Hello,

We build robotic lawn mowers and need a new rear wheel gearmotor. Each mower has two and steers by their difference in speed. We plan for 40,000 units a year and want to pay no more than 35 euros each.

Each unit must give 4.5 N m at 42 rpm in both directions for hours, and 8 N m for a few seconds. Our board supplies 18 V and about 34 W per wheel at the rated load. It has a three-phase bridge, 5 V, ground and three position inputs, all on a 2 x 4 plug of 4.2 mm pitch. We need at least 1,000 position steps per wheel turn.

The unit also carries the wheel: 300 N vertically in use and 1,000 N in a knock. This load acts 14.7 mm outside the flange's outer face. The wheel has a 16 mm bore, 21.3 mm long, and a 30 mm hexagon socket, 3.7 mm deep. An M8 screw holds it. The shoulder between bore and socket stands 9.7 mm outside the flange face.

The flange closes an opening in our chassis wall and takes four 4 mm screws on a 45 x 42.5 mm pattern. The shaft lies 10 mm off the middle of that pattern, along the 45 mm side. Behind the flange the body must stay within a 50 mm circle round the shaft, and everything, cable loop included, within 175 mm of the flange's outer face. The leads may run beside the body. Mass is at most 900 g.

The wheel side sees rain, wet grass and mud; the inside of the chassis is dry. Air reaches 40 °C. We supply the gasket between flange and chassis.

You make small gearmotors, so you know your limits: one slide at most in any casting die or mould, and assembly by hand at benches with simple presses.

Regards,
Purchasing and chassis design

# The design

**What the wheel asks for**

The rated output is 4.5 N m x 4.4 rad/s = 19.8 W, from about 34 W at the plug. Little more than 40% may be lost between plug and wheel.

The wheel overhangs the flange, so the 1,000 N knock sizes the shaft and its bearings. The 8 N m peak sizes the last gears and everything that holds them.

**A gearbox that fits behind the wheel**

A worm would give the ratio in one step, but at about half efficiency it needs 40 W. A parallel spur train is efficient, but one tooth contact carries the last stage. In a 50 mm circle the last wheel has a pitch radius of about 18 mm, so that contact sees 4,500 / 18 = 250 N.

Three planets on a 9 mm orbit see 4,500 / (3 x 9) = 167 N each, split into 83 N at each of two meshes. The planetary layout also puts motor and wheel on one axis, so I take that.

With suns of 15 teeth, planets of 21 and a ring of 57, a stage gives 1 + 57/15 = 4.8. Three stages give 110.6, so the motor runs at 4,650 rpm. Two such stages give only 23 to 1. The motor would then need over four times the torque, and at this diameter a stack four times as long. That breaks the 175 mm limit. Two stages of 10.5 to 1 would need a sun of 6 teeth in this ring.

**One ring, three kinds of planet**

All stages share module 0.5 and one ring, so a single broach cuts the whole tube. The tube is pre-hardened 42CrMo4, 32 mm across, with 1.15 mm of wall behind the tooth roots.

The load falls by 4.8 at each stage, and the price of the planets follows it:

- Input planets are moulded acetal. They see under 5 N a mesh at the rated load.
- Middle planets are sintered and hardened, for about 20 N.
- Output planets are hobbed and case-hardened 16MnCr5. They see 148 N a mesh at the peak.

Each inner carrier is sintered in one piece with the next sun. It floats, centred by its gears, and needs no bearing. Bought needle rollers serve as planet pins.

**Carrying the overhung wheel**

Two needle bearings sit 15.1 mm apart in an aluminium block, with the wheel's load 23 mm ahead of the front one. In the knock the front bearing takes 1,000 x (23 + 15.1) / 15.1 = 2,520 N and the rear one 1,520 N. Their static ratings of 6.2 and 5.1 kN leave factors of 2.5 and 3.4. A 12 x 28 x 8 ball bearing is rated at only about 2.4 kN, and it would take the room of the flange screws.

The 12 mm journal bends at 32 x 23,000 / (π x 12³) = 136 MPa. The shaft is case-hardened because the needles run directly on it. A hardened shim takes the thrust each way, with 0.1 mm of play at each.

The hub is turned from 30 mm aluminium hexagon bar, so the wheel's drive faces need no milling. At the general limit of 0.2 mm either way, its stub could be 0.2 mm too thick for the wheel's bore. So the stub is turned to h9, 15.957 to 16 mm, and the bar is ordered to h11, 29.87 to 30 mm. The hub is pressed on a knurl, as is the output carrier at the other end.

**From gearbox to chassis**

Four radial M3 screws tie the tube to the block. At 8 N m each takes 8,000 / (4 x 15) = 133 N in shear.

The flange is moulded in PA6-GF30, which gives ears, ribs and seal seat in one shot without a slide. Two 3.8 mm pegs key it to the block. Each takes 8,000 / (2 x 12.8) = 313 N, or 28 MPa in shear. Steel sleeves carry the clamping force of the four flange screws, so the plastic cannot creep under them.

A lip seal runs on the shaft, and an O-ring lies between flange and block. The flange screws lie outside that ring, so they are sealed under their heads.

**The motor**

At 73% gearbox efficiency the motor must give 4.5 / (110.6 x 0.73) = 0.056 N m. I choose an inner rotor, with the bare 42 mm lamination stack as the outer wall between two bells. A housing tube would fit, but it adds a piece and a joint in the heat's path, and the dry side does not need it.

Six tooth coils surround a four-pole bonded ring magnet of 20 mm, with a 0.5 mm gap. I estimate 0.027 N m per A and 1.0 ohm when hot. Then 2.1 A gives 0.027 x 2.1 x 110.6 x 0.73 = 4.6 N m, and 3.8 A gives 8.3 N m. Back-EMF and resistance take 13.1 + 2.1 = 15.2 V; with commutation I expect 17 V.

Three Hall latches on four poles give 12 steps a rotor turn, or 1,327 a wheel turn. Two poles would give 664, too few.

The rotor runs in two 5 x 16 x 5 ball bearings. A wave spring behind the rear one preloads them with (5.4 - 3.2) x 7.6 = 17 N.

**Castings and sinters for the price**

At 40,000 a year tools pay, and 35 euros leaves little for machining. The adapter and both bells are die-cast in zinc, and only their fits, seating faces and holes are machined. Zinc costs mass, which the 900 g limit allows. None needs a slide: the rear bell's lead slot runs out at its mouth, so the core forms it.

**Eight leads without threading**

The rear bell's slot is open along its length. The five sensor leads are put through a rubber grommet and soldered to the Hall board on the bench, then go down the slot with it. The three phase leads come with the stator, held in a comb on the slot's plastic insert, and drop into open grooves in the grommet. The insert's roof then squeezes the rubber. A pull on the cable stops on the bell's floor, and a push stops on the comb.

**Order at the benches**

1. Rotor and wound stator go into the rear bell. The front bell and three through-bolts close the motor.
2. The adapter goes on before the gearbox, since the tube partly covers its screws.
3. Both needle bearings, with the front shim between them, then shaft, rear shim and output carrier go into the block, then the flange. The hub comes after the flange screws, which it partly covers.
4. The gearbox stands on its hub. The tube goes on with four radial screws, then greased planets, washers and carriers drop in from above, in sight.
5. The motor goes on top, and four more radial screws close the unit. The plug goes on the leads last.

For service, the last four screws free the motor from the gears.

**Check against the brief**

- 4.5 N m at 42 rpm, and 8 N m: 4.6 and 8.3 N m by calculation; to be tested. The gears' life isn't shown: the last sun is sintered, yet sees the same 83 and 148 N as the hobbed planets, so its teeth must be worked out first.
- 34 W: to be tested. At the 78% I expect from the gearbox it takes 1.93 A x 17 V = 33 W; at 73% it would take 35 W and miss. The stack must then grow, with fewer turns of thicker wire.
- 300 N and 1,000 N: bearings and shaft hold by calculation. The flange plate sees a mean of about 22 MPa in the knock (346 N x 5.25 mm on a section 55 x 3 mm), and more near the ears, of which the pair nearer the shaft takes 32.5 / 45 = 72%. That peak, and the plastic's creep under the steady 300 N, have to be worked out before release. To be tested.
- 1,000 steps: met, 1,327.
- 50 mm circle: met, 42 mm.
- 175 mm depth: met, 149 mm for the body and about 156 mm with the lead loop.
- 900 g: met, 780 g.
- Wheel, chassis and plug interfaces: met at nominal size. Across, the hub's stub and hexagon are never over it, so they enter any wheel whose bore and socket are never under it; the brief gives no limits for those, and the buyer has to confirm them. The stub's length still needs a limit: at the general one it could stand 0.2 mm out of the wheel's bore, and the M8 screw would then clamp the stub and leave the wheel loose.
- 40 °C air: to be tested. The loss is 33 - 20 = 13 W, for which I estimate a case about 55 K above the air. The windings are class F, but at 95 °C the NBR grommet is close to its usual 100 °C, so its life needs checking with the supplier.
- Rain and mud: to be tested.
- One slide a tool: met, none is needed. Bench assembly: missed at three steps, since winding the coils, baking the stack and magnetising the rotor need equipment of their own. It has to be added, or stator and rotor bought in finished.
- 35 euros: not costed. The single broached ring, sintered carriers, moulded input planets, cast bells and bare stack serve it.

Weak spots: all eight wires are taken, so there is no temperature sensor and the board must limit the current. There is no brake either; the board has to hold the mower through the windings. Without power it can't, so a safe stop on a slope is missed and the mower could roll into someone: before release, the board must be made to slow the wheels with at most 8 N m and then short the three phases whenever it is off or its supply fails, so that the wheels only creep, and the creep on the steepest lawn has to be tested. A bare short at full speed could drive 13.1 V / 1.0 ohm = 13 A, over three times the peak, and overload the gears. What powers and switches this once the supply has failed has to be worked out with the buyer, whose board it is. The model doesn't have this controlled slowing and shorting yet. The plastic flange carries the whole wheel load.

design.py (build123d, millimetres) builds the pieces and their assembly, and ends with product, the parts list, where each made piece names the folder of its shop programs. Its other words: bodies: what moves as one, the first standing still; joins: how the copies of a body hold; joints: a tree, each at 0 in the pose drawn; flexible: thin and springy; couples: gears, screws, belts and cables; cables: drawn only; order: each copy with the way it comes from, and how far; show: about six seconds of the product at work; stands: false if it is held, hung or bolted down; mounted: what a wall, door or bench holds; planet: wheels on a carrier; part_of: the larger machine; in_place: wound, tied or threaded where it sits; carries: the load of its use; yearly: how many are made in a year; spec: the ratings, loads, sizes and flows of such a product; drives: what moves each axis; tools: tool points with their payload; tolerances: datums, sizes and fits that matter, by piece. Part 1 of 2:

FILE: design.py
"""Wheel gearmotor of a robotic lawn mower: a brushless motor, three planetary stages, a chassis flange and a hub.

Each round piece is built about its own z axis. In the product that axis runs along +x, from the wheel to the tail.
Names that end in _X are stations along it, counted from the flange's outer face.
"""
from functools import cache
from math import acos, cos, degrees, pi, radians, sin, sqrt, tan

from build123d import *


# Fits and threads
LEAD_IN = 0.3
DRILL_POINT = 0.3  # of the diameter
PILOT_PLAY = 0.04  # off the diameter of a spigot
KNURL_GRIP = 0.03  # a knurl is drawn at its blank's size; its crests stand 0.15 higher
PINION_GRIP, CORE_GRIP, BEARING_GRIP = 0.015, 0.022, 0.005  # on the shaft's diameter: H6/p5, H7/s5 and k5
CUP_GRIP, RING_PLAY = 0.025, 0.015  # on the bore: R6 for a needle bearing's cup, G7 for an outer ring that slides
M3, M3_PITCH, M3_CLEAR = 3, 0.5, 3.4
M3_DRILL = M3 - M3_PITCH
PAN_HEAD = (6, 2.4, 6, 2.8)  # across, high, crown radius and six-lobe socket: DIN 7985 M3 with T10
FLANGE_HEAD = (6, 2.4, 4, 3.9)  # rounder, with T20
SUNK_HEAD_D, SUNK_H = 5.6, 1.65  # DIN 965 M3, at its highest
RADIAL_SCREW_L, SUNK_SCREW_L, FLANGE_SCREW_L = 6, 8, 10
SCREW_COUNT, SCREW_START = 4, 45

# Flange: two bowed sides and two flats; its middle lies beside the shaft
FLANGE_L, FLANGE_W, FLANGE_BOW_R, FLANGE_OFFSET = 66, 46, 27, -10
FLANGE_T, RIM_W = 3, 2  # plate inside the rim
RIM_H, FLANGE_DRAFT = 3.6, 1
EAR_PITCH = (45, 42.5)  # chassis holes for 4 mm screws
EAR_R, EAR_BLEND, EAR_HOLE = 5.25, 5, 4.4
EAR_BOSS_D, EAR_H = 8.5, 5.2
RIB_L, RIB_W, RIB_PITCH = 29, 1.4, 37.5
ARC_RIB_R, ARC_RIB_W, ARC_RIB_SPAN = 20.5, 1.1, 40
RAISED_H, RAISED_D, ROOT_BLEND, FLOOR_BLEND = 2, 27.2, 0.6, 0.5
NOSE_CIRCLE, COLLAR_D, COLLAR_BORE = 27.4, 9, 7.2
BACK_RIB_W, BACK_RIB_FAN = 1.5, 33
LUG_T, LUG_H, LUG_SPAN, LUG_PLAY = 1.6, 3, 48, 0.15  # four lugs centre it on the block
PEG_D, PEG_H, PEG_R, PEG_HOLE, PEG_HOLE_L = 3.8, 2.5, 12.8, 4, 3  # two pegs key it to the block
SLEEVE_D, SLEEVE_GRIP = 4.8, 0.05  # steel sleeves take the screws' force
SEAL_D, SEAL_W, SEAL_LIP, SEAL_GRIP, SHAFT_HOLE = 16, 3, 1.2, 0.2, 12.8  # shaft seal 12 x 16 x 3
ORING_BORE, ORING_CORD, ORING_GROOVE_W, ORING_GROOVE_H = 18, 1, 1.4, 0.8  # O-ring 18 x 1
AXIS_Z = EAR_PITCH[1] / 2 + EAR_R

# Hub
HUB_X, HUB_ANGLE = -31, 9
STUB_D, STUB_L, STUB_CHAMFER = 16, 21.3, 0.6
UNDERCUT_D, UNDERCUT_W, UNDERCUT_RAMP, UNDERCUT_BLEND = 15.2, 2, 0.6, 0.4
HEX_AF, HEX_T, HEX_CORNER_D = 30, 3.7, 34.2
NECK_D, NECK_L = 16, 3.4
WHEEL_THREAD, WHEEL_PITCH, WHEEL_DRILL, WHEEL_SINK = 8, 1.25, 6.8, 11.2  # M8 wheel screw
WHEEL_THREAD_L = 14
HUB_L = STUB_L + HEX_T + NECK_L

# Ring gear tube and the spigots that close it
TUBE_D, TUBE_L = 32, 42
SOCKET_D, SOCKET_L, SPIGOT_L, SPIGOT_BORE = 30, 6.4, 6, 15
RADIAL_INSET, RADIAL_HOLE = 3.3, 3.2
BLOCK_L = 20
BLOCK_X = FLANGE_T
TUBE_X = BLOCK_X + BLOCK_L
SPIGOT_D = SOCKET_D - PILOT_PLAY
NOSE_THREAD_L, NOSE_DRILL_L, RADIAL_THREAD_L, RADIAL_DRILL_L = 8.5, 10.5, 5.65, 6.4

# Output shaft and its bearings
# The overhung wheel puts 2.5 times its load on the front bearing and 1.5 times on the rear one.
# At a knock of 1,000 N their static ratings, 6.2 and 5.1 kN, leave safeties of 2.5 and 3.4.
OUT_JOURNALS, CUP_DS, CUP_W = (12, 10), (16, 14), 10  # needle bearings HK1210 in front and HK1010 behind
CUP_T, CUP_INSET, NEEDLE_PLAY = 0.5, 0.3, 0.035
HUB_KNURL_D, HUB_KNURL_L, SEAL_RAMP = 10, 11.5, 20  # a ramp of 20 degrees leads seal and needles onto the journal
CARRIER_KNURL_D, CARRIER_KNURL_L = 8, 4.8
SHIM_BORE, SHIM_D, SHIM_T, SHIM_RECESS_D, SHIM_RECESS_L = 10.15, 15.85, 0.5, 16.2, 0.3  # DIN 988 10 x 16; one takes the thrust each way
END_PLAY, BLOCK_BORE_L = 0.1, 14.5
OUT_SEATS = [d - CUP_GRIP for d in CUP_DS]
SHIM_X = (BLOCK_X + BLOCK_BORE_L - SHIM_T, TUBE_X + SPIGOT_L - SHIM_RECESS_L)
OUT_BEARING_X = (BLOCK_X + CUP_INSET, SHIM_X[1] - CUP_INSET - CUP_W)
OUT_SHAFT_X = HUB_X + HUB_L - HUB_KNURL_L
OUT_PLATE_X = SHIM_X[1] + SHIM_T + END_PLAY
OUT_SHOULDER_Z = SHIM_X[0] - END_PLAY - OUT_SHAFT_X
OUT_SHAFT_L = OUT_PLATE_X + CARRIER_KNURL_L - OUT_SHAFT_X

# Gears: three stages of 4.8 to 1 in one ring
# At the rated torque a mesh carries 5 N on the acetal planets (7 MPa at the root), 20 N on the sintered ones and 83 N on the hobbed ones.
MODULE, PRESSURE_ANGLE, BACKLASH = 0.5, 20, 0.04  # backlash off each tooth
SUN_TEETH, PLANET_TEETH, PLANETS = 15, 21, 3
RING_TEETH = SUN_TEETH + 2 * PLANET_TEETH
RING_BORE, RING_ROOT_D, RING_LEAD_IN = 27.7, 29.7, 0.5  # tips shortened to clear the planets' roots
MOULDED_BACKLASH, TOOTH_ROOT_R, PUNCH_LAND = 0.08, 0.2, 0.15
ORBIT_R = MODULE * (SUN_TEETH + PLANET_TEETH) / 2
STAGE_RATIO = 1 + RING_TEETH / SUN_TEETH
PIN_D, PIN_L, OUT_PIN_D, OUT_PIN_L, PIN_GRIP = 3.5, 7.8, 4, 11.8, 0.014  # needle rollers, sorted to 0.002, in P7 holes
PIN_HOLE, OUT_PIN_HOLE = PIN_D - PIN_GRIP, OUT_PIN_D - PIN_GRIP
INPUT_FACE, INPUT_BORE, FIRST_CARRIER_T = 5, 3.65, 3
MIDDLE_FACE, MIDDLE_BORE, SECOND_CARRIER_T = 4.5, 3.55, 3.5
OUTPUT_FACE, OUTPUT_BORE, OUT_CARRIER_T = 7, 4.05, 5
GREASE_R, GREASE_DEPTH = 3.6, 0.8
CARRIER_D = 27
WASHER_T, WASHER_BORE, WASHER_D, INPUT_WASHER_D = 0.3, 9.4, 27.3, 29.8
SUN_EXTRA = WASHER_T + END_PLAY
PINION_W, PINION_BORE = 6, 3.5
STAGE_GAP = 3 * END_PLAY + WASHER_T
SECOND_CARRIER_X = OUT_PLATE_X + OUT_CARRIER_T + OUTPUT_FACE + STAGE_GAP
FIRST_CARRIER_X = SECOND_CARRIER_X + SECOND_CARRIER_T + MIDDLE_FACE + STAGE_GAP
PINION_X = FIRST_CARRIER_X + FIRST_CARRIER_T + LEAD_IN

# Adapter between gearbox and motor
MOTOR_D, ADAPTER_T = 42, 2.2
FACE_CIRCLE, FACE_SINK_D = 34, 6.5  # DIN 74 A3: the heads lie under the tube's seat
EJECTOR_D, EJECTOR_R, EJECTOR_START, EJECTOR_DEPTH = 3.4, 18.4, 68, 0.15
FLUTE_R, POCKET_R, POCKET_W, POCKET_SPAN, POCKET_FLOOR = 3.35, 10.7, 2.7, 48, 2
STOCK, CORE_DRAFT, SKIN_DRAFT, CAST_FILLET = 0.3, 2, 0.55, 0.5  # of the die castings
ADAPTER_X = TUBE_X + TUBE_L - SPIGOT_L

# Stator
SHEET_T, SHEETS = 0.5, 54  # stacked to height, varnish included: the press adds or drops sheets to hold 0.3 either way
END_SHEETS, REGISTER_D = 2, 40  # smaller sheets at each end centre the bells
TEETH, STATOR_BORE, TOOTH_W, SHOE_R, YOKE_R, SLOT_MOUTH, SLOT_CORNER = 6, 21, 3.8, 11.8, 16.4, 2.2, 0.8
BOLTS, BOLT_R, BOLT_START = 3, 18.5, 75
BOLT_D, BOLT_PITCH, BOLT_L, BOLT_CLEAR, BOLT_HEAD_D = 2.5, 0.45, 50, 2.8, 4.5  # ISO 4762 M2.5 x 50
STACK_L = (SHEETS + 2 * END_SHEETS) * SHEET_T
LINER_T, LINER_PROUD, LINER_GAP = 0.25, 0.5, 2.6  # film that lines each slot and runs on under both insulators
CHEEK_T, REBATE_H, SPUD_D, SPUD_HOLE, SPUD_R = 1.5, 0.7, 1.4, 1.5, 16  # insulator, and its spuds in the end sheets
GUARD_R, GUARD_FLAT, GUARD_H, GUARD_DRAFT, BOSS_RELIEF_R = 17.3, 14.85, 6.8, 0.7, 2.5
INNER_GUARD_R, INNER_GUARD_T, INNER_GUARD_SPAN = 10.8, 1.2, 38
TERMINAL_R, TERMINAL_STEP, TERMINAL_BLOCK_R, TERMINAL_SPAN, STAR_R, STAR_ANGLE = 17.4, 13, 18.7, 35, 16.1, 180
TERMINAL_D, TERMINAL_BARB, TERMINAL_L, TERMINAL_GRIP = 1, 0.08, 8, 4
COIL_FROM, COIL_END_H, COIL_GAP, COIL_PLAY = 10.6, 5.2, 0.5, 0.05

# End bells
FRONT_BELL_L, FRONT_PARTING, WINDOW_W = 18.7, 6.2, 5
REAR_BELL_L, REAR_EDGE_R = 36, 1
SLOT_ANGLE, SLOT_W = 41, 11.3
BELL_BORE, REGISTER_L, BOLT_BOSS_R = 38, 0.9, 2.3
FRONT_WALL, FRONT_DRAFT, FRONT_BOSS_H, FACE_BOSS_R, WINDOW_WALL = 2.2, 1.5, 7.7, 2.8, 1.5
MOTOR_PILOT_L, BEARING_BOSS_D, BEARING_RELIEF_D = 2, 20.4, 11
REAR_WALL, REAR_DRAFT, SLOT_FLOOR = 2.5, 1.2, 13.5
BOLT_THREAD_L, BOLT_DRILL_L = 11.5, 13.5
REAR_BEARING_Z, PRELOAD_GAP = 23.7, 3.2
POST_R, POST_START, POST_W, POST_Z, POST_THREAD_L, POST_DRILL_L = 14.9, 150, 4.6, 20.5, 5.5, 7
LEDGE_R, LEDGE_T, LEDGE_H, LEDGE_SPAN = 16.6, 1.8, 3, 56
FRONT_BELL_X = TUBE_X + TUBE_L + ADAPTER_T
STACK_X = FRONT_BELL_X + FRONT_BELL_L - REGISTER_L
STACK_END_X = STACK_X + STACK_L
REAR_BELL_X = STACK_END_X - REGISTER_L
REAR_FLOOR_Z = REAR_BELL_L - REAR_WALL

# Slot insert
INSERT_R, INSERT_W, INSERT_L = 20.9, 11.1, 29
INSERT_T, BRIM_R, BRIM_W, BRIM_FROM, BRIM_L, CHANNEL_W = 1.4, 18.9, 14.4, 16, 32, 8.2
COMB_R, COMB_T, COMB_W = 15.4, 1.4, 10.2  # carries the phase leads and stops the grommet

# Lead grommet
GROMMET_Z, GROMMET_L, GROMMET_W, GROMMET_NECK_W = 26.5, 3.5, 10.2, 8
GROMMET_SEAT_R, GROMMET_FOOT_R, GROMMET_SHOULDER_R, GROMMET_TOP_R = 10.4, 12.6, 16.6, 19.4  # the insert's roof presses it down by 0.5
PHASE_ROW, PHASE_PITCH, SIGNAL_ROW, SIGNAL_PITCH, LEAD_GRIP = 17.8, 2.4, 14, 1.9, 0.2

# Rotor
ROTOR_D, CORE_D, GLUE_GAP = 20, 16, 0.1
ROTOR_SHAFT_D, JOURNAL_D, ROTOR_BEARING_D, ROTOR_BEARING_W, ROTOR_RACE_D = 6, 5, 16, 5, 8.5  # bearing 625
BALL_SHARE, BALL_PLAY, BEARING_SHIELD_T = 0.26, 0.02, 0.5  # a ball's share of the difference between outside and bore
ROTOR_SEAT_D = ROTOR_BEARING_D + RING_PLAY
ROTOR_COLLAR_D, CORE_SEAT_L, CORE_SLIP = 7, 10, 0.02
SENSE_D, SENSE_W, SENSE_GAP = 25, 3, 3.4
TAIL_GAP = 1.2  # in a knock the shaft's tail stops on the bell's floor, with the sensing magnet still clear of the board
WAVE_BORE, WAVE_D, WAVE_T, WAVE_TURNS, WAVE_SQUEEZE = 12.6, 15.5, 0.25, 3, 0.2
ROTOR_BEARING_X = (FRONT_BELL_X + FRONT_WALL, REAR_BELL_X + REAR_BEARING_Z)
ROTOR_SHAFT_L = REAR_BELL_X + REAR_FLOOR_Z - TAIL_GAP - PINION_X

# Hall board
BOARD_D, BOARD_BORE, BOARD_T, BOARD_FLAT, BOARD_NOTCH_R, BOARD_HOLE = 35.6, 16.8, 1.6, 14.3, 3.2, 2.2
HALL_R, HALL_ANGLES = 11, (180, 240, 300)  # 120 electrical degrees apart on four poles
PAD_ROW, PAD_PITCH = 12.6, 2.3
BOARD_SCREW_D, BOARD_SCREW_PITCH, BOARD_SCREW_L, BOARD_SCREW_HEAD = 2, 0.4, 6, (4, 1.6, 4, 1.75)  # DIN 7985 M2
BOARD_X = REAR_BELL_X + POST_Z
SENSE_X = BOARD_X - BOARD_T - SENSE_GAP - SENSE_W

# Plug: Mini-Fit Jr., two rows of four
PLUG_L, PLUG_W, PLUG_H, PLUG_PITCH = 24, 9.8, 18.2, 4.2
CAVITY_W, CAVITY_L, CAVITY_KEY = 3.7, 10, 1
PLUG_RIB_L, PLUG_RIB_T, PLUG_LIP_H = 12, 1.3, 6
CATCH_L, CATCH_W, CATCH_H, PLUG_GROOVE = 3.4, 3.4, 1.4, 0.6
PLUG_WEB, CONTACT_D, CONTACT_FROM, CRIMP_D, CRIMP_TO = 2, 1.2, 4, 2.4, 19
PLUG_AT, PLUG_TURN = (77.5, -34, AXIS_Z - 7.5), (-6.5, -30, 29)
PHASE_WIRE_D, SIGNAL_WIRE_D, MAGNET_WIRE_D = 1.7, 1.5, 0.61


def slope(angle):
    return tan(radians(angle))


def polar(r, angle):
    return r * cos(radians(angle)), r * sin(radians(angle))


def round_about(count, start=0):
    return [start + k * 360 / count for k in range(count)]


def half_section(*points):
    """The section of a round piece, from (radius, z) corners."""
    with BuildSketch(Plane.XZ) as section:
        with BuildLine():
            Polyline(*points, close=True)
        make_face()
    return section.sketch


def ring_section(bore, outside, low, high):
    return half_section((bore / 2, low), (outside / 2, low), (outside / 2, high), (bore / 2, high))


def seat_section(d, mouth, floor):
    """A flat-bottomed bore with a lead-in at its mouth."""
    way = 1 if floor > mouth else -1
    return half_section((0, mouth), (d / 2 + LEAD_IN, mouth), (d / 2, mouth + way * LEAD_IN), (d / 2, floor), (0, floor))


def floor_edges(part, z):
    """The edges round the flat faces at height z."""
    return [edge for face in part.faces().filter_by(Plane.XY) if abs(face.center().Z - z) < 1e-3 for edge in face.edges()]


def sector(inner_r, outer_r, middle, span, z=0):
    """A part of a ring, at height z."""
    first, last = middle - span / 2, middle + span / 2
    with BuildSketch(Plane.XY.offset(z)) as face:
        with BuildLine():
            ThreePointArc(polar(inner_r, first), polar(inner_r, middle), polar(inner_r, last))
            Line(polar(inner_r, last), polar(outer_r, last))
            ThreePointArc(polar(outer_r, last), polar(outer_r, middle), polar(outer_r, first))
            Line(polar(outer_r, first), polar(inner_r, first))
        make_face()
    return face.sketch


def drafted_sector(inner_r, outer_r, middle, span, foot, tip, draft):
    """The two sections of a curved lug that narrows from its foot to its tip."""
    lean = abs(tip - foot) * slope(draft)
    return [sector(inner_r, outer_r, middle, span, foot), sector(inner_r + lean, outer_r - lean, middle, span - 2 * degrees(lean / inner_r), tip)]


def radial_planes(r, z):
    """The seats of the four radial screws, with their normals pointing outward."""
    return [Plane((*polar(r, a), z), x_dir=(0, 0, 1), z_dir=(*polar(1, a), 0)) for a in round_about(SCREW_COUNT, SCREW_START)]


STANDING = (Align.CENTER, Align.CENTER, Align.MIN)
HANGING = (Align.CENTER, Align.CENTER, Align.MAX)


# ---------------------------------------------------------------- gears

def flank(teeth, root_r, tip_r, thinning):
    """(radius, half angle) at the foot, the middle and the tip of an involute flank."""
    pitch_r = MODULE * teeth / 2
    base_r = pitch_r * cos(radians(PRESSURE_ANGLE))

    def involute(r):
        return tan(acos(base_r / r)) - acos(base_r / r)

    foot_r = max(base_r, root_r)
    half = (pi * MODULE / 2 - thinning) / (2 * pitch_r) + involute(pitch_r)
    return [(r, degrees(half - involute(r))) for r in (foot_r, pitch_r, tip_r)]


@cache
def gear_outline(teeth, root_r, tip_r, thinning):
    """A spur gear with a tooth centred on +x."""
    points, step = flank(teeth, root_r, tip_r, thinning), 360 / teeth
    (foot_r, foot), (_, tip) = points[0], points[-1]
    with BuildSketch() as outline:
        with BuildLine():
            for k in range(teeth):
                a = k * step
                for side in (-1, 1):
                    ThreePointArc(*[polar(r, a + side * half) for r, half in points])
                    if foot_r > root_r:
                        Line(polar(root_r, a + side * foot), polar(foot_r, a + side * foot))
                ThreePointArc(polar(tip_r, a - tip), polar(tip_r, a), polar(tip_r, a + tip))
                ThreePointArc(polar(root_r, a + foot), polar(root_r, a + step / 2), polar(root_r, a + step - foot))
        make_face()
    return outline.sketch


def tip_radius(teeth):
    return MODULE * (teeth / 2 + 1)


def spur(teeth, backlash=BACKLASH):
    return gear_outline(teeth, MODULE * (teeth / 2 - 1.25), tip_radius(teeth), backlash)


def pressed_spur(teeth, backlash=BACKLASH):
    """Moulded and sintered teeth get their root radius from the tool."""
    with BuildSketch() as outline:
        add(spur(teeth, backlash))
        fillet(outline.vertices().sort_by_distance((0, 0, 0))[:2 * teeth], TOOTH_ROOT_R)
    return outline.sketch


RING_SPACE = (RING_TEETH, RING_BORE / 2, RING_ROOT_D / 2, -BACKLASH)


def make_ring_gear_tube():
    r, socket, tip, c, lead = TUBE_D / 2, SOCKET_D / 2, RING_BORE / 2, LEAD_IN, RING_LEAD_IN
    rear = TUBE_L - SOCKET_L
    with BuildPart() as tube:
        revolve(half_section((socket + c, 0), (r, 0), (r, TUBE_L), (socket + c, TUBE_L), (socket, TUBE_L - c), (socket, rear), (tip + lead, rear),
                             (tip - c, rear - lead - c), (tip - c, SOCKET_L + lead + c), (tip + lead, SOCKET_L), (socket, SOCKET_L), (socket, c)), Axis.Z)
        extrude(gear_outline(*RING_SPACE), TUBE_L, dir=(0, 0, 1), mode=Mode.SUBTRACT)
        with Locations(*radial_planes(r, RADIAL_INSET), *radial_planes(r, TUBE_L - RADIAL_INSET)):
            Hole(RADIAL_HOLE / 2, r - tip)
    return tube.part


def pressed_lead_in(teeth, z, way):
    """The section that chamfers the ends of moulded or sintered teeth at z. It ends in a flat, so that the tool has no feather edge."""
    r, c = tip_radius(teeth) - PUNCH_LAND, LEAD_IN
    return half_section((r - c, z), (r + 1, z), (r + 1, z + way * c), (r, z + way * c))


def make_input_planet():
    with BuildPart() as planet:
        extrude(pressed_spur(PLANET_TEETH, MOULDED_BACKLASH), INPUT_FACE, dir=(0, 0, 1))
        revolve(pressed_lead_in(PLANET_TEETH, 0, 1), Axis.Z, mode=Mode.SUBTRACT)
        with Locations(-Plane.XY):
            CounterSinkHole(INPUT_BORE / 2, INPUT_BORE / 2 + LEAD_IN, counter_sink_angle=90)
        # A recess in the side holds grease and sinks the gate's scar
        with Locations((0, 0, INPUT_FACE)):
            Cone(GREASE_R - END_PLAY, GREASE_R, GREASE_DEPTH, align=HANGING, mode=Mode.SUBTRACT)
        fillet(max(floor_edges(planet.part, INPUT_FACE - GREASE_DEPTH), key=lambda edge: edge.length), TOOTH_ROOT_R)
    return planet.part


def make_middle_planet(bore=MIDDLE_BORE):
    with BuildPart() as planet:
        extrude(pressed_spur(PLANET_TEETH), MIDDLE_FACE, dir=(0, 0, 1))
        for z, way in ((0, 1), (MIDDLE_FACE, -1)):
            revolve(pressed_lead_in(PLANET_TEETH, z, way), Axis.Z, mode=Mode.SUBTRACT)
        Hole(bore / 2)
    return planet.part


def hobbed_gear(teeth, face, bore):
    """The teeth's ends are chamfered, so that they slide into mesh."""
    with BuildPart() as gear:
        Cylinder(tip_radius(teeth), face, align=STANDING)
        chamfer(gear.edges().filter_by(GeomType.CIRCLE), LEAD_IN)
        extrude(spur(teeth), face, dir=(0, 0, 1), mode=Mode.INTERSECT)
        Hole(bore / 2)
    return gear.part


def make_output_planet():
    return hobbed_gear(PLANET_TEETH, OUTPUT_FACE, OUTPUT_BORE)


def sun_carrier(plate, face, pin_hole):
    """A floating carrier, in one piece with the next stage's sun."""
    with BuildPart() as carrier:
        Cylinder(CARRIER_D / 2, plate, align=STANDING)
        extrude(pressed_spur(SUN_TEETH), face + SUN_EXTRA, dir=(0, 0, -1))
        revolve(pressed_lead_in(SUN_TEETH, -face - SUN_EXTRA, 1), Axis.Z, mode=Mode.SUBTRACT)
        with PolarLocations(ORBIT_R, PLANETS):
            Hole(pin_hole / 2)
    return carrier.part


def make_first_carrier(pin_hole=PIN_HOLE):
    return sun_carrier(FIRST_CARRIER_T, MIDDLE_FACE, pin_hole)


def make_second_carrier(pin_hole=PIN_HOLE):
    return sun_carrier(SECOND_CARRIER_T, OUTPUT_FACE, pin_hole)


def make_output_carrier():
    """Solid steel: at the peak each pin carries 296 N, which is 130 MPa at the mouth of its hole."""
    with BuildPart() as carrier:
        Cylinder(CARRIER_D / 2, OUT_CARRIER_T, align=STANDING)
        Hole(CARRIER_KNURL_D / 2)
        chamfer(carrier.edges().filter_by(GeomType.CIRCLE), LEAD_IN)
        with PolarLocations(ORBIT_R, PLANETS):
            Hole(OUT_PIN_HOLE / 2)
    return carrier.part


def make_pinion():
    return hobbed_gear(SUN_TEETH, PINION_W, PINION_BORE)


def plain_ring(bore, outside, width):
    with BuildPart() as ring:
        revolve(ring_section(bore, outside, 0, width), Axis.Z)
    return ring.part


def make_thrust_washer():
    return plain_ring(WASHER_BORE, WASHER_D, WASHER_T)


def make_input_washer():
    return plain_ring(WASHER_BORE, INPUT_WASHER_D, WASHER_T)


# ---------------------------------------------------------------- output end

def make_hub():
    stub, neck, back, c = STUB_D / 2, UNDERCUT_D / 2, STUB_L + HEX_T, LEAD_IN
    with BuildPart() as hub:
        revolve(half_section((0, 0), (stub - STUB_CHAMFER, 0), (stub, STUB_CHAMFER), (stub, STUB_L - UNDERCUT_W - UNDERCUT_RAMP),
                             (neck, STUB_L - UNDERCUT_W), (neck, STUB_L), (HEX_CORNER_D / 2, STUB_L), (HEX_CORNER_D / 2, back),
                             (NECK_D / 2, back), (NECK_D / 2, HUB_L - c), (NECK_D / 2 - c, HUB_L), (0, HUB_L)), Axis.Z)
        fillet(min(floor_edges(hub.part, STUB_L), key=lambda edge: edge.length), UNDERCUT_BLEND)
        with BuildSketch():
            RegularPolygon(HEX_AF / 2, 6, major_radius=False)
        extrude(amount=HUB_L, mode=Mode.INTERSECT)
        Hole(WHEEL_DRILL / 2)
        with Locations(-Plane.XY):
            CounterSinkHole(WHEEL_THREAD / 2, WHEEL_SINK / 2, WHEEL_THREAD_L, 90)
        # The shaft's end stops on the floor of its seat
        revolve(seat_section(HUB_KNURL_D, HUB_L, HUB_L - HUB_KNURL_L), Axis.Z, mode=Mode.SUBTRACT)
    return hub.part


def ear_places():
    return [(FLANGE_OFFSET + i * EAR_PITCH[0] / 2, j * EAR_PITCH[1] / 2) for i in (-1, 1) for j in (-1, 1)]


def flange_outline():
    with BuildSketch() as outline:
        with Locations((FLANGE_OFFSET, 0)):
            SlotOverall(FLANGE_L, 2 * FLANGE_BOW_R)
            Rectangle(2 * FLANGE_L, FLANGE_W, mode=Mode.INTERSECT)
        with Locations(*ear_places()):
            Circle(EAR_R)
        on_ears = [v for v in outline.vertices() if abs(v.Y) > 1 and abs(abs(v.Y) - EAR_PITCH[1] / 2) > 0.01]
        fillet(on_ears, EAR_BLEND)
    return outline.sketch


def make_flange():
    lug_r, groove_bore = (TUBE_D + LUG_PLAY) / 2, ORING_BORE + ORING_CORD - ORING_GROOVE_W
    lug_z, c = FLANGE_T + LUG_H, LEAD_IN
    with BuildPart() as flange:
        extrude(flange_outline(), RIM_H)
        draft(flange.faces().filter_by(Plane.XY, reverse=True), Plane.XY.offset(RIM_H), -FLANGE_DRAFT)
        # Outer face: raised centre, screw collars, two straight ribs and a curved one
        with BuildSketch():
            Circle(RAISED_D / 2)
            with PolarLocations(NOSE_CIRCLE / 2, SCREW_COUNT, SCREW_START):
                Circle(COLLAR_D / 2)
            with Locations((FLANGE_OFFSET, RIB_PITCH / 2), (FLANGE_OFFSET, -RIB_PITCH / 2)):
                RectangleRounded(RIB_L, RIB_W, LEAD_IN)
            add(sector(ARC_RIB_R - ARC_RIB_W / 2, ARC_RIB_R + ARC_RIB_W / 2, 180, ARC_RIB_SPAN))
        extrude(amount=-RAISED_H)
        outer_face = flange.faces().filter_by(Plane.XY).group_by(Axis.Z)[1].sort_by(SortBy.AREA)[-1]
        fillet([e for wire in outer_face.inner_wires() for e in wire.edges()], ROOT_BLEND)
        with PolarLocations(NOSE_CIRCLE / 2, SCREW_COUNT, SCREW_START):
            Cylinder(COLLAR_BORE / 2, RAISED_H, align=HANGING, mode=Mode.SUBTRACT)
            Hole((SLEEVE_D - SLEEVE_GRIP) / 2)
        fillet([e for e in flange.edges().filter_by(GeomType.CIRCLE) if abs(e.radius - COLLAR_BORE / 2) < 1e-3 and e.center().Z > -1e-3], FLOOR_BLEND)
        # Inner face: cored out between rim and ribs
        with BuildSketch(Plane.XY.offset(FLANGE_T)) as pocket:
            with Locations((FLANGE_OFFSET, 0)):
                SlotOverall(FLANGE_L - 2 * RIM_W, 2 * (FLANGE_BOW_R - RIM_W))
                Rectangle(FLANGE_L, FLANGE_W - 2 * RIM_W, mode=Mode.INTERSECT)
            with Locations(*ear_places()):
                Circle(EAR_R, mode=Mode.SUBTRACT)
            with PolarLocations(TUBE_D / 2 + 1, 3, 180 - BACK_RIB_FAN, 2 * BACK_RIB_FAN, endpoint=True):
                Rectangle(FLANGE_L / 2, BACK_RIB_W, align=(Align.MIN, Align.CENTER), mode=Mode.SUBTRACT)
            fillet(pocket.vertices(), ROOT_BLEND)
        extrude(amount=RIM_H, mode=Mode.SUBTRACT)
        fillet(flange.faces().filter_by(Plane.XY).filter_by_position(Axis.Z, FLANGE_T, FLANGE_T)[0].outer_wire().edges(), FLOOR_BLEND)
        with Locations(*[(*place, RIM_H) for place in ear_places()]):
            Cylinder(EAR_BOSS_D / 2, EAR_H - RIM_H, align=STANDING)
            fillet(flange.edges(Select.LAST).filter_by(GeomType.CIRCLE).group_by(Axis.Z)[0], FLOOR_BLEND)
            Hole(EAR_HOLE / 2)
        # Lugs round the block, pegs, O-ring groove and seal seat
        for a in round_about(SCREW_COUNT, -LUG_SPAN / 2):
            lug = half_section((lug_r, FLANGE_T), (lug_r + LUG_T, FLANGE_T), (lug_r + LUG_T - END_PLAY, lug_z), (lug_r + c, lug_z), (lug_r, lug_z - 2 * c))
            revolve(lug.rotate(Axis.Z, a), Axis.Z, LUG_SPAN)
        with Locations((0, 0, FLANGE_T)), PolarLocations(PEG_R, 2):
            Cylinder(PEG_D / 2, PEG_H, align=STANDING)
        chamfer(floor_edges(flange.part, FLANGE_T + PEG_H), c)
        revolve(ring_section(groove_bore, groove_bore + 2 * ORING_GROOVE_W, FLANGE_T - ORING_GROOVE_H, FLANGE_T), Axis.Z, mode=Mode.SUBTRACT)
        revolve(seat_section(SEAL_D, FLANGE_T, SEAL_LIP - RAISED_H), Axis.Z, mode=Mode.SUBTRACT)
        Hole(SHAFT_HOLE / 2)
    return flange.part


def make_bearing_block():
    r, spigot, c, end = TUBE_D / 2, SPIGOT_D / 2, LEAD_IN, BLOCK_L + SPIGOT_L
    with BuildPart() as block:
        revolve(half_section((0, 0), (r - c, 0), (r, c), (r, BLOCK_L), (spigot, BLOCK_L), (spigot, end - c), (spigot - c, end), (0, end)), Axis.Z)
        # The two bearing seats, and the faces for the thrust shims
        revolve(seat_section(OUT_SEATS[0], 0, BLOCK_BORE_L), Axis.Z, mode=Mode.SUBTRACT)
        revolve(seat_section(OUT_SEATS[1], end - SHIM_RECESS_L, BLOCK_BORE_L), Axis.Z, mode=Mode.SUBTRACT)
        with Locations((0, 0, end)):
            Hole(SHIM_RECESS_D / 2, SHIM_RECESS_L)
        with PolarLocations(NOSE_CIRCLE / 2, SCREW_COUNT, SCREW_START):
            Hole(M3_DRILL / 2, NOSE_DRILL_L)
            Hole(M3 / 2, NOSE_THREAD_L)
        with PolarLocations(PEG_R, 2):
            Hole(PEG_HOLE / 2, PEG_HOLE_L)
            with Locations((0, 0, PEG_HOLE_L)):
                Cone(PEG_HOLE / 2, 0, DRILL_POINT * PEG_HOLE, align=STANDING, mode=Mode.SUBTRACT)
        with Locations(*radial_planes(spigot, BLOCK_L + RADIAL_INSET)):
            Hole(M3_DRILL / 2, RADIAL_DRILL_L)
            Hole(M3 / 2, RADIAL_THREAD_L)
    return block.part


def ramp_end(journal):
    """Where the ramp behind the hub's seat reaches this diameter."""
    return HUB_KNURL_L + (journal - HUB_KNURL_D - KNURL_GRIP) / 2 / slope(SEAL_RAMP)


def make_output_shaft():
    """Its two journals are the needles' raceways."""
    hub, carrier, c = (HUB_KNURL_D + KNURL_GRIP) / 2, (CARRIER_KNURL_D + KNURL_GRIP) / 2, LEAD_IN
    front, rear, rear_z = OUT_JOURNALS[0] / 2, OUT_JOURNALS[1] / 2, OUT_SHAFT_L - CARRIER_KNURL_L
    with BuildPart() as shaft:
        revolve(half_section((0, 0), (hub - c, 0), (hub, c), (hub, HUB_KNURL_L), (front, ramp_end(2 * front)), (front, OUT_SHOULDER_Z - c),
                             (front - c, OUT_SHOULDER_Z), (rear, OUT_SHOULDER_Z), (rear, rear_z - c), (rear - c, rear_z), (carrier, rear_z),
                             (carrier, OUT_SHAFT_L - c), (carrier - c, OUT_SHAFT_L), (0, OUT_SHAFT_L)), Axis.Z)
    return shaft.part


# ---------------------------------------------------------------- die castings: each as cast, then machined

@cache
def adapter_casting():
    r, back = MOTOR_D / 2, SPIGOT_L + ADAPTER_T
    spigot, bore, pad = SPIGOT_D / 2 + STOCK, SPIGOT_BORE / 2 - STOCK, TUBE_D / 2 + STOCK
    with BuildPart() as casting:
        # The floor across the bore is the gate
        revolve(half_section((0, 0), (spigot, 0), (spigot + SPIGOT_L * slope(CORE_DRAFT), SPIGOT_L - STOCK), (pad, SPIGOT_L - STOCK),
                             (pad + STOCK, SPIGOT_L), (r - LEAD_IN, SPIGOT_L), (r - ADAPTER_T * slope(CORE_DRAFT), SPIGOT_L + LEAD_IN), (r, back),
                             (bore, back), (bore - (back - POCKET_FLOOR) * slope(CORE_DRAFT + 1), POCKET_FLOOR), (0, POCKET_FLOOR)), Axis.Z)
        with Locations((0, 0, SPIGOT_L)), PolarLocations(FACE_CIRCLE / 2, SCREW_COUNT):
            Cone(FLUTE_R + SPIGOT_L * slope(CORE_DRAFT), FLUTE_R, SPIGOT_L, align=HANGING, mode=Mode.SUBTRACT)
            Cone(FACE_SINK_D / 2, M3_CLEAR / 2, (FACE_SINK_D - M3_CLEAR) / 2, align=STANDING, mode=Mode.SUBTRACT)
            Hole(M3_CLEAR / 2)
        with Locations((0, 0, SPIGOT_L)), PolarLocations(EJECTOR_R, SCREW_COUNT, EJECTOR_START):
            Cylinder(EJECTOR_D / 2, EJECTOR_DEPTH, align=STANDING, mode=Mode.SUBTRACT)
        with BuildSketch(Plane.XY.offset(back)) as pockets:
            with BuildLine(mode=Mode.PRIVATE):
                middle = CenterArc((0, 0), POCKET_R, -POCKET_SPAN / 2, POCKET_SPAN)
            with PolarLocations(0, SCREW_COUNT):
                SlotArc(middle, POCKET_W)
        extrude(pockets.sketch, back - POCKET_FLOOR, dir=(0, 0, -1), taper=CORE_DRAFT + 0.5, mode=Mode.SUBTRACT)
        fillet(floor_edges(casting.part, POCKET_FLOOR), CAST_FILLET)
    return casting.part


def make_adapter():
    spigot, c = SPIGOT_D / 2, LEAD_IN
    with BuildPart() as adapter:
        add(adapter_casting())
        revolve(half_section((spigot - c, 0), (MOTOR_D / 2, 0), (MOTOR_D / 2, SPIGOT_L), (spigot, SPIGOT_L), (spigot, c)), Axis.Z, mode=Mode.SUBTRACT)
        Hole(SPIGOT_BORE / 2)
        with Locations(*radial_planes(spigot, SPIGOT_L - RADIAL_INSET)):
            Hole(M3 / 2, spigot - SPIGOT_BORE / 2 + 1)
    return adapter.part


FACE_START = 90 - BOLT_START  # the face screws stand upright and level in the product
FRONT_SEAT_Z = FRONT_BELL_L - REGISTER_L


def front_bell_skin():
    r, taper = MOTOR_D / 2, slope(2 * SKIN_DRAFT)
    return half_section((0, -MOTOR_PILOT_L), (r - (FRONT_PARTING + MOTOR_PILOT_L) * taper, -MOTOR_PILOT_L), (r, FRONT_PARTING),
                        (r - (FRONT_BELL_L - FRONT_PARTING) * slope(SKIN_DRAFT + 0.3), FRONT_BELL_L), (0, FRONT_BELL_L))


@cache
def front_bell_casting():
    taper, pilot, seat = slope(FRONT_DRAFT), SPIGOT_BORE / 2 + STOCK, ROTOR_BEARING_D / 2 - STOCK
    boss_h, rib_h = FRONT_BOSS_H - FRONT_WALL, FRONT_SEAT_Z + STOCK - FRONT_WALL
    grow, window_r = boss_h * slope(CORE_DRAFT + 1), WINDOW_W / 2
    with BuildPart() as casting:
        # The floor under the bearing is the gate
        revolve(half_section((0, -MOTOR_PILOT_L), (pilot, -MOTOR_PILOT_L), (pilot + STOCK, -STOCK), (MOTOR_D, -STOCK), (MOTOR_D, FRONT_BELL_L),
                             (BELL_BORE / 2, FRONT_BELL_L), (BELL_BORE / 2 - (FRONT_BELL_L - FRONT_WALL) * taper, FRONT_WALL),
                             (BEARING_BOSS_D / 2 + grow, FRONT_WALL), (BEARING_BOSS_D / 2, FRONT_BOSS_H), (seat, FRONT_BOSS_H),
                             (seat - grow, FRONT_WALL + STOCK), (0, FRONT_WALL + STOCK)), Axis.Z)
        with Locations((0, 0, FRONT_WALL)):
            with PolarLocations(BOLT_R, BOLTS):
                Cone(BOLT_BOSS_R + rib_h * taper, BOLT_BOSS_R, rib_h, align=STANDING)
                Cone(window_r + WINDOW_WALL + grow, window_r + WINDOW_WALL, boss_h, align=STANDING)
            with PolarLocations(FACE_CIRCLE / 2, SCREW_COUNT, FACE_START):
                Cone(FACE_BOSS_R + grow, FACE_BOSS_R, boss_h, align=STANDING)
        fillet(floor_edges(casting.part, FRONT_WALL) + floor_edges(casting.part, FRONT_WALL + STOCK), CAST_FILLET)
        revolve(front_bell_skin(), Axis.Z, mode=Mode.INTERSECT)
        # Side windows for the heads of the through-bolts
        with BuildSketch(Plane.XY.offset(FRONT_PARTING)) as windows:
            with PolarLocations(BOLT_R + window_r, BOLTS):
                SlotCenterToCenter(WINDOW_W, WINDOW_W)
        extrude(windows.sketch, FRONT_PARTING + 1, dir=(0, 0, -1), taper=-FRONT_DRAFT, mode=Mode.SUBTRACT)
    return casting.part


def make_front_bell():
    pilot, c = (SPIGOT_BORE - PILOT_PLAY) / 2, LEAD_IN
    with BuildPart() as bell:
        add(front_bell_casting())
        revolve(half_section((pilot - c, -MOTOR_PILOT_L), (MOTOR_D, -MOTOR_PILOT_L), (MOTOR_D, 0), (pilot, 0), (pilot, c - MOTOR_PILOT_L)),
                Axis.Z, mode=Mode.SUBTRACT)
        revolve(seat_section(REGISTER_D, FRONT_BELL_L, FRONT_SEAT_Z), Axis.Z, mode=Mode.SUBTRACT)
        revolve(seat_section(ROTOR_SEAT_D, FRONT_BOSS_H, FRONT_WALL), Axis.Z, mode=Mode.SUBTRACT)
        Hole(BEARING_RELIEF_D / 2)
        with PolarLocations(BOLT_R, BOLTS):
            Hole(BOLT_CLEAR / 2)
        with PolarLocations(FACE_CIRCLE / 2, SCREW_COUNT, FACE_START):
            Hole(M3 / 2, FRONT_BOSS_H + 1)
    return bell.part


# The rear bell has its slot on +x
REAR_BOLT_START, REAR_POST_START = -SLOT_ANGLE, POST_START - SLOT_ANGLE
REAR_BOSS_Z = REAR_BEARING_Z - 2 * LEAD_IN
REAR_SEAT_Z = REAR_BEARING_Z + ROTOR_BEARING_W + PRELOAD_GAP


@cache
def rear_bell_skin():
    with BuildPart() as skin:
        Cone(MOTOR_D / 2, MOTOR_D / 2 - REAR_BELL_L * slope(SKIN_DRAFT), REAR_BELL_L, align=STANDING)
        fillet(skin.edges().filter_by(GeomType.CIRCLE).sort_by(Axis.Z)[-1], REAR_EDGE_R)
    return skin.part


@cache
def lead_slot():
    """The room that the slot takes out of the rear bell's wall and floor."""
    with BuildPart() as slot:
        with BuildSketch():
            with Locations((SLOT_FLOOR - REAR_BELL_L * slope(SKIN_DRAFT), 0)):
                RectangleRounded(MOTOR_D / 2, SLOT_W, REAR_EDGE_R, align=(Align.MIN, Align.CENTER))
        extrude(amount=REAR_BELL_L, taper=SKIN_DRAFT)
    return slot.part


@cache
def rear_bell_casting():
    taper, seat, floor = slope(REAR_DRAFT), ROTOR_BEARING_D / 2 - STOCK, REAR_FLOOR_Z
    grow, rib_z = (floor - REAR_BOSS_Z) * slope(CORE_DRAFT + 0.5), REGISTER_L - STOCK
    with BuildPart() as casting:
        revolve(half_section((BELL_BORE / 2, 0), (MOTOR_D, 0), (MOTOR_D, REAR_BELL_L), (0, REAR_BELL_L), (0, floor),
                             (BEARING_RELIEF_D / 2 - STOCK, floor), (BEARING_RELIEF_D / 2, REAR_SEAT_Z - STOCK), (seat - grow, REAR_SEAT_Z - STOCK),
                             (seat, REAR_BOSS_Z), (BEARING_BOSS_D / 2, REAR_BOSS_Z), (BEARING_BOSS_D / 2 + grow, floor),
                             (BELL_BORE / 2 - floor * taper, floor)), Axis.Z)
        with Locations((0, 0, rib_z)), PolarLocations(BOLT_R, BOLTS, REAR_BOLT_START):
            Cone(BOLT_BOSS_R, BOLT_BOSS_R + (floor - rib_z) * taper, floor - rib_z, align=STANDING)
        # Posts for the board
        with BuildSketch(Plane.XY.offset(floor)):
            with PolarLocations(POST_R + POST_W, 2, REAR_POST_START):
                SlotCenterToCenter(2 * POST_W, POST_W + 2 * (floor - POST_Z) * slope(CORE_DRAFT))
        extrude(amount=POST_Z - floor, taper=CORE_DRAFT)
        post_roots = [e for e in casting.edges(Select.NEW) if e.bounding_box().size.Z > POST_W]
        fillet(floor_edges(casting.part, floor) + post_roots, CAST_FILLET)
        # Ledges under the tail of the slot insert
        loft(drafted_sector(LEDGE_R - LEDGE_T, LEDGE_R, 0, LEDGE_SPAN, floor, floor - LEDGE_H, CORE_DRAFT), ruled=True)
        add(rear_bell_skin(), mode=Mode.INTERSECT)
        add(lead_slot(), mode=Mode.SUBTRACT)
    return casting.part


def make_rear_bell():
    with BuildPart() as bell:
        add(rear_bell_casting())
        revolve(seat_section(REGISTER_D, 0, REGISTER_L), Axis.Z, mode=Mode.SUBTRACT)
        revolve(seat_section(ROTOR_SEAT_D, REAR_BOSS_Z, REAR_SEAT_Z), Axis.Z, mode=Mode.SUBTRACT)
        with Locations((0, 0, REGISTER_L)), PolarLocations(BOLT_R, BOLTS, REAR_BOLT_START):
            Cylinder((BOLT_D - BOLT_PITCH) / 2, BOLT_DRILL_L, align=STANDING, mode=Mode.SUBTRACT)
            Cylinder(BOLT_D / 2, BOLT_THREAD_L, align=STANDING, mode=Mode.SUBTRACT)
        with Locations((0, 0, POST_Z)), PolarLocations(POST_R, 2, REAR_POST_START):
            Cylinder((BOARD_SCREW_D - BOARD_SCREW_PITCH) / 2, POST_DRILL_L, align=STANDING, mode=Mode.SUBTRACT)
            Cylinder(BOARD_SCREW_D / 2, POST_THREAD_L, align=STANDING, mode=Mode.SUBTRACT)
    return bell.part


INSERT_X = STACK_END_X + END_PLAY
COMB_Z = REAR_BELL_X + GROMMET_Z - INSERT_X - END_PLAY - COMB_T


def lead_grooves(row):
    """Three grooves for the phase leads, open toward +x."""
    with BuildSketch() as grooves:
        with Locations((row + PHASE_PITCH, 0)), GridLocations(1, PHASE_PITCH, 1, 3):
            SlotCenterToCenter(2 * PHASE_PITCH, PHASE_WIRE_D - LEAD_GRIP)
    return grooves.sketch


def make_slot_insert():
    """A roof over the leads, tapered like the slot. Its front rests on the terminal block and its brims lie under the bell's wall; x points outward."""
    lean, roof_r = INSERT_L * slope(SKIN_DRAFT), INSERT_R - INSERT_T
    with BuildPart() as insert:
        with BuildSketch(Plane.YZ):
            Polygon((-INSERT_W / 2, 0), (INSERT_W / 2, 0), (INSERT_W / 2 - lean, INSERT_L), (lean - INSERT_W / 2, INSERT_L), align=None)
        extrude(amount=MOTOR_D)
        revolve(ring_section(2 * BRIM_R, 2 * INSERT_R, 0, INSERT_L), Axis.Z, mode=Mode.INTERSECT)
        with BuildSketch(Plane.XY.offset(BRIM_FROM)):
            Circle(BRIM_R)
            Circle(BRIM_R - INSERT_T, mode=Mode.SUBTRACT)
            Rectangle(MOTOR_D, BRIM_W, align=(Align.MIN, Align.CENTER), mode=Mode.INTERSECT)
        extrude(amount=BRIM_L - BRIM_FROM)
        with BuildSketch():
            Circle(roof_r)
            Rectangle(MOTOR_D, CHANNEL_W, align=(Align.MIN, Align.CENTER), mode=Mode.INTERSECT)
        extrude(amount=BRIM_L, mode=Mode.SUBTRACT)
        # The comb, with its grooves open inward
        with BuildSketch(Plane.XY.offset(COMB_Z)):
            Circle(roof_r + END_PLAY)
            with Locations((COMB_R, 0)):
                Rectangle(MOTOR_D, COMB_W, align=(Align.MIN, Align.CENTER), mode=Mode.INTERSECT)
            add(lead_grooves(-PHASE_ROW - COMB_Z * slope(REAR_DRAFT)), rotation=180, mode=Mode.SUBTRACT)
        extrude(amount=COMB_T)
    return insert.part


def make_lead_grommet():
    """Grips the leads between the bearing boss and the insert. A pull sets its foot on the bell's floor, and a push sets it on the insert's comb."""
    foot_l = REAR_FLOOR_Z - LEAD_IN - GROMMET_Z
    with BuildPart() as grommet:
        for r, width, length in ((GROMMET_FOOT_R, GROMMET_W, foot_l), (GROMMET_SHOULDER_R, GROMMET_W, GROMMET_L), (GROMMET_TOP_R, GROMMET_NECK_W, GROMMET_L)):
            with BuildSketch():
                Circle(r)
                Circle(GROMMET_SEAT_R, mode=Mode.SUBTRACT)
                Rectangle(MOTOR_D, width, align=(Align.MIN, Align.CENTER), mode=Mode.INTERSECT)
            extrude(amount=length)
        extrude(lead_grooves(PHASE_ROW), GROMMET_L, dir=(0, 0, 1), mode=Mode.SUBTRACT)
        with Locations((SIGNAL_ROW, 0)), GridLocations(1, SIGNAL_PITCH, 1, 5):
            Hole((SIGNAL_WIRE_D - LEAD_GRIP) / 2)
    return grommet.part


# ---------------------------------------------------------------- stator and rotor

@cache
def winding_slots(inset):
    """The six slots without their mouths, drawn in by inset all round."""
    with BuildSketch() as slots:
        Circle(YOKE_R - inset)
        Circle(SHOE_R + inset, mode=Mode.SUBTRACT)
        with PolarLocations(0, TEETH):
            Rectangle(MOTOR_D / 2, TOOTH_W + 2 * inset, align=(Align.MIN, Align.CENTER), mode=Mode.SUBTRACT)
        fillet(slots.vertices(), SLOT_CORNER - inset)
    return slots.sketch


@cache
def slot_mouths(width):
    with BuildSketch() as mouths:
        with PolarLocations(STATOR_BORE / 2 - 1, TEETH, 180 / TEETH):
            Rectangle(SHOE_R - STATOR_BORE / 2 + 3, width, align=(Align.MIN, Align.CENTER))
    return mouths.sketch

def lamination(outside):
    with BuildPart() as sheet:
        Cylinder(outside / 2, SHEET_T, align=STANDING)
        with BuildSketch():
            Circle(STATOR_BORE / 2)
            add(winding_slots(0))
            add(slot_mouths(SLOT_MOUTH))
            if outside == MOTOR_D:
                with PolarLocations(BOLT_R, BOLTS):
                    Circle(BOLT_CLEAR / 2)
            else:
                with PolarLocations(BOLT_R + BOLT_CLEAR / 2, BOLTS):
                    SlotCenterToCenter(BOLT_CLEAR, BOLT_CLEAR)
                with PolarLocations(SPUD_R, BOLTS, 180 / BOLTS):
                    Circle(SPUD_HOLE / 2)
        extrude(amount=SHEET_T, mode=Mode.SUBTRACT)
    return sheet.part


def make_stator_lamination():
    return lamination(MOTOR_D)


def make_end_lamination():
    return lamination(REGISTER_D - PILOT_PLAY)


def make_slot_liner():
    """Lines the slot that follows the tooth on +x, from lip to lip."""
    with BuildPart() as liner:
        with BuildSketch(Plane.XY.offset(-LINER_PROUD)):
            add(winding_slots(0))
            add(winding_slots(LINER_T), mode=Mode.SUBTRACT)
            add(slot_mouths(LINER_GAP), mode=Mode.SUBTRACT)
            add(sector(STATOR_BORE / 2, MOTOR_D / 2, 180 / TEETH, 360 / TEETH), mode=Mode.INTERSECT)
        extrude(amount=STACK_L + 2 * LINER_PROUD)
    return liner.part


PHASE_PINS = [(SLOT_ANGLE + k * TERMINAL_STEP, TERMINAL_R) for k in (-1, 0, 1)]
TERMINALS = [*PHASE_PINS, (STAR_ANGLE, STAR_R)]  # angle and radius


def coil_room(z, grow=0):
    """The inside of the outer guard: round behind the slots, and flat over each tooth, where it parts the coil from the bells' bosses."""
    with BuildSketch(Plane.XY.offset(z)) as room:
        RegularPolygon(GUARD_FLAT + grow, TEETH, major_radius=False, rotation=180 / TEETH)
        Circle(YOKE_R - LINER_T + grow, mode=Mode.INTERSECT)
    return room.sketch


def make_insulator():
    """The cheek on one end of the stack: spuds and rebates for the liners below, coil guards and terminal sockets above."""
    lean = (GUARD_H - CHEEK_T) * slope(GUARD_DRAFT)
    with BuildPart() as insulator:
        Cone(GUARD_R, GUARD_R - GUARD_H * slope(GUARD_DRAFT), GUARD_H, align=STANDING)
        loft(drafted_sector(YOKE_R, TERMINAL_BLOCK_R, SLOT_ANGLE, TERMINAL_SPAN, 0, GUARD_H, GUARD_DRAFT), ruled=True)
        loft([coil_room(CHEEK_T), coil_room(GUARD_H, lean)], ruled=True, mode=Mode.SUBTRACT)
        Hole(INNER_GUARD_R)
        with BuildSketch():
            add(winding_slots(LINER_T))
            add(coil_room(0), mode=Mode.INTERSECT)
            add(slot_mouths(SLOT_MOUTH + 2 * END_PLAY))
        extrude(amount=CHEEK_T, mode=Mode.SUBTRACT)
        extrude(winding_slots(-COIL_PLAY), REBATE_H, dir=(0, 0, 1), mode=Mode.SUBTRACT)
        for tooth in round_about(TEETH):
            loft(drafted_sector(INNER_GUARD_R + END_PLAY, INNER_GUARD_R + INNER_GUARD_T, tooth, INNER_GUARD_SPAN, CHEEK_T, GUARD_H, GUARD_DRAFT), ruled=True)
        with PolarLocations(BOLT_R, BOLTS):
            Cone(BOSS_RELIEF_R, BOSS_RELIEF_R + GUARD_H * slope(FRONT_DRAFT), GUARD_H, align=STANDING, mode=Mode.SUBTRACT)
        with Locations(*[(*polar(r, a), GUARD_H) for a, r in TERMINALS]):
            Hole(TERMINAL_D / 2, TERMINAL_GRIP)
        with PolarLocations(SPUD_R, BOLTS, 180 / BOLTS):
            Cylinder(SPUD_D / 2, END_SHEETS * SHEET_T - END_PLAY, align=HANGING)
        chamfer(insulator.edges().group_by(Axis.Z)[0], 2 * END_PLAY)
    return insulator.part


def make_coil():
    """The coil round the tooth on +x."""
    # Its 32 turns fill 57% of the section, and are drawn as one solid
    window_l = STACK_L + 2 * CHEEK_T
    with BuildPart() as coil:
        for x in (COIL_FROM, GUARD_FLAT - COIL_PLAY):
            with BuildSketch(Plane.YZ.offset(x)):
                RectangleRounded(2 * (x * slope(180 / TEETH) - COIL_GAP), window_l + 2 * COIL_END_H, COIL_END_H)
        loft()
        revolve(ring_section(2 * (SHOE_R + LINER_T + COIL_PLAY), 2 * (YOKE_R - LINER_T - COIL_PLAY), -STACK_L, STACK_L), Axis.Z, mode=Mode.INTERSECT)
        with BuildSketch():
            Circle(MOTOR_D / 2)
            add(winding_slots(LINER_T), mode=Mode.SUBTRACT)
        extrude(amount=window_l / 2, both=True, mode=Mode.SUBTRACT)
    return coil.part


ROTOR_STEPS = [  # diameter, and the station where it ends
    (PINION_BORE + PINION_GRIP, PINION_X + PINION_W),
    (JOURNAL_D + BEARING_GRIP, ROTOR_BEARING_X[0] + ROTOR_BEARING_W),
    (ROTOR_SHAFT_D - CORE_SLIP, STACK_END_X - CORE_SEAT_L),
    (ROTOR_SHAFT_D + CORE_GRIP, STACK_END_X),
    (ROTOR_COLLAR_D, SENSE_X),
    (ROTOR_SHAFT_D, ROTOR_BEARING_X[1]),
    (JOURNAL_D + BEARING_GRIP, PINION_X + ROTOR_SHAFT_L),
]
ROTOR_ROUNDS = [(d, start - PINION_X, end - PINION_X) for (_, start), (d, end) in zip([(0, PINION_X), *ROTOR_STEPS], ROTOR_STEPS)]


def make_rotor_shaft():
    """The core and the sensing magnet stop on the two sides of the collar."""
    with BuildPart() as shaft:
        revolve(half_section((0, 0), *[(d / 2, z) for d, start, end in ROTOR_ROUNDS for z in (start, end)], (0, ROTOR_SHAFT_L)), Axis.Z)
        # Lead-ins at both ends, and onto the front journal
        rims = shaft.edges().filter_by(GeomType.CIRCLE).group_by(Axis.Z)
        chamfer([rims[0][0], rims[1].sort_by(SortBy.RADIUS)[-1], rims[-1][0]], LEAD_IN)
    return shaft.part


def make_rotor_core():
    with BuildPart() as core:
        Cylinder(CORE_D / 2, STACK_L, align=STANDING)
        Hole(ROTOR_SHAFT_D / 2)
        chamfer(core.edges().filter_by(GeomType.CIRCLE), LEAD_IN)
    return core.part


# The board's parts face the sensing magnet, so its y and its angles run against the motor's.
def make_hall_board():
    with BuildPart() as board:
        with BuildSketch():
            Circle(BOARD_D / 2)
            Circle(BOARD_BORE / 2, mode=Mode.SUBTRACT)
            with PolarLocations(BOARD_FLAT, 1, -SLOT_ANGLE):
                Rectangle(BOARD_D, BOARD_D, align=(Align.MIN, Align.CENTER), mode=Mode.SUBTRACT)
            with PolarLocations(BOLT_R, BOLTS):
                Circle(BOARD_NOTCH_R, mode=Mode.SUBTRACT)
            with PolarLocations(POST_R, 2, -POST_START):
                Circle(BOARD_HOLE / 2, mode=Mode.SUBTRACT)
        extrude(amount=BOARD_T)
    return board.part


# ---------------------------------------------------------------- bought parts

def six_lobes(d, z):
    with BuildSketch(Plane.XY.offset(z)) as socket:
        Circle(d / 2)
        with PolarLocations(0.55 * d, 6):
            Circle(0.19 * d, mode=Mode.SUBTRACT)
    return socket.sketch


def make_pan_screw(d, length, head):
    head_d, head_h, crown_r, socket_d = head
    rim = (head_d / 2, head_h - crown_r + sqrt(crown_r ** 2 - (head_d / 2) ** 2))
    with BuildPart() as screw:
        with BuildSketch(Plane.XZ):
            with BuildLine():
                Polyline(rim, (head_d / 2, 0), (d / 2, 0), (d / 2, LEAD_IN - length), (d / 2 - LEAD_IN, -length), (0, -length), (0, head_h))
                RadiusArc((0, head_h), rim, crown_r)
            make_face()
        revolve(axis=Axis.Z)
        extrude(six_lobes(socket_d, head_h), 0.6 * head_h, dir=(0, 0, -1), mode=Mode.SUBTRACT)
    return screw.part


SUNK_RIM = SUNK_H - (SUNK_HEAD_D - M3) / 2


def make_countersunk_screw():
    with BuildPart() as screw:
        revolve(half_section((0, 0), (SUNK_HEAD_D / 2, 0), (SUNK_HEAD_D / 2, -SUNK_RIM), (M3 / 2, -SUNK_H), (M3 / 2, LEAD_IN - SUNK_SCREW_L),
                             (M3 / 2 - LEAD_IN, -SUNK_SCREW_L), (0, -SUNK_SCREW_L)), Axis.Z)
        extrude(six_lobes(PAN_HEAD[-1], 0), 0.6 * SUNK_H, dir=(0, 0, -1), mode=Mode.SUBTRACT)
    return screw.part


def make_through_bolt():
    with BuildPart() as bolt:
        Cylinder(BOLT_HEAD_D / 2, BOLT_D, align=STANDING)
        Cylinder(BOLT_D / 2, BOLT_L, align=HANGING)
        rims = bolt.edges().filter_by(GeomType.CIRCLE).sort_by(Axis.Z)
        chamfer([rims[0], rims[-1]], LEAD_IN)
        with BuildSketch(Plane.XY.offset(BOLT_D)):
            RegularPolygon(1, 6, major_radius=False)
        extrude(amount=-BOLT_D / 2, mode=Mode.SUBTRACT)
    return bolt.part


def make_pin(d, length):
    with BuildPart() as pin:
        Cylinder(d / 2, length, align=STANDING)
        fillet(pin.edges().filter_by(GeomType.CIRCLE), 2 * END_PLAY)
    return pin.part
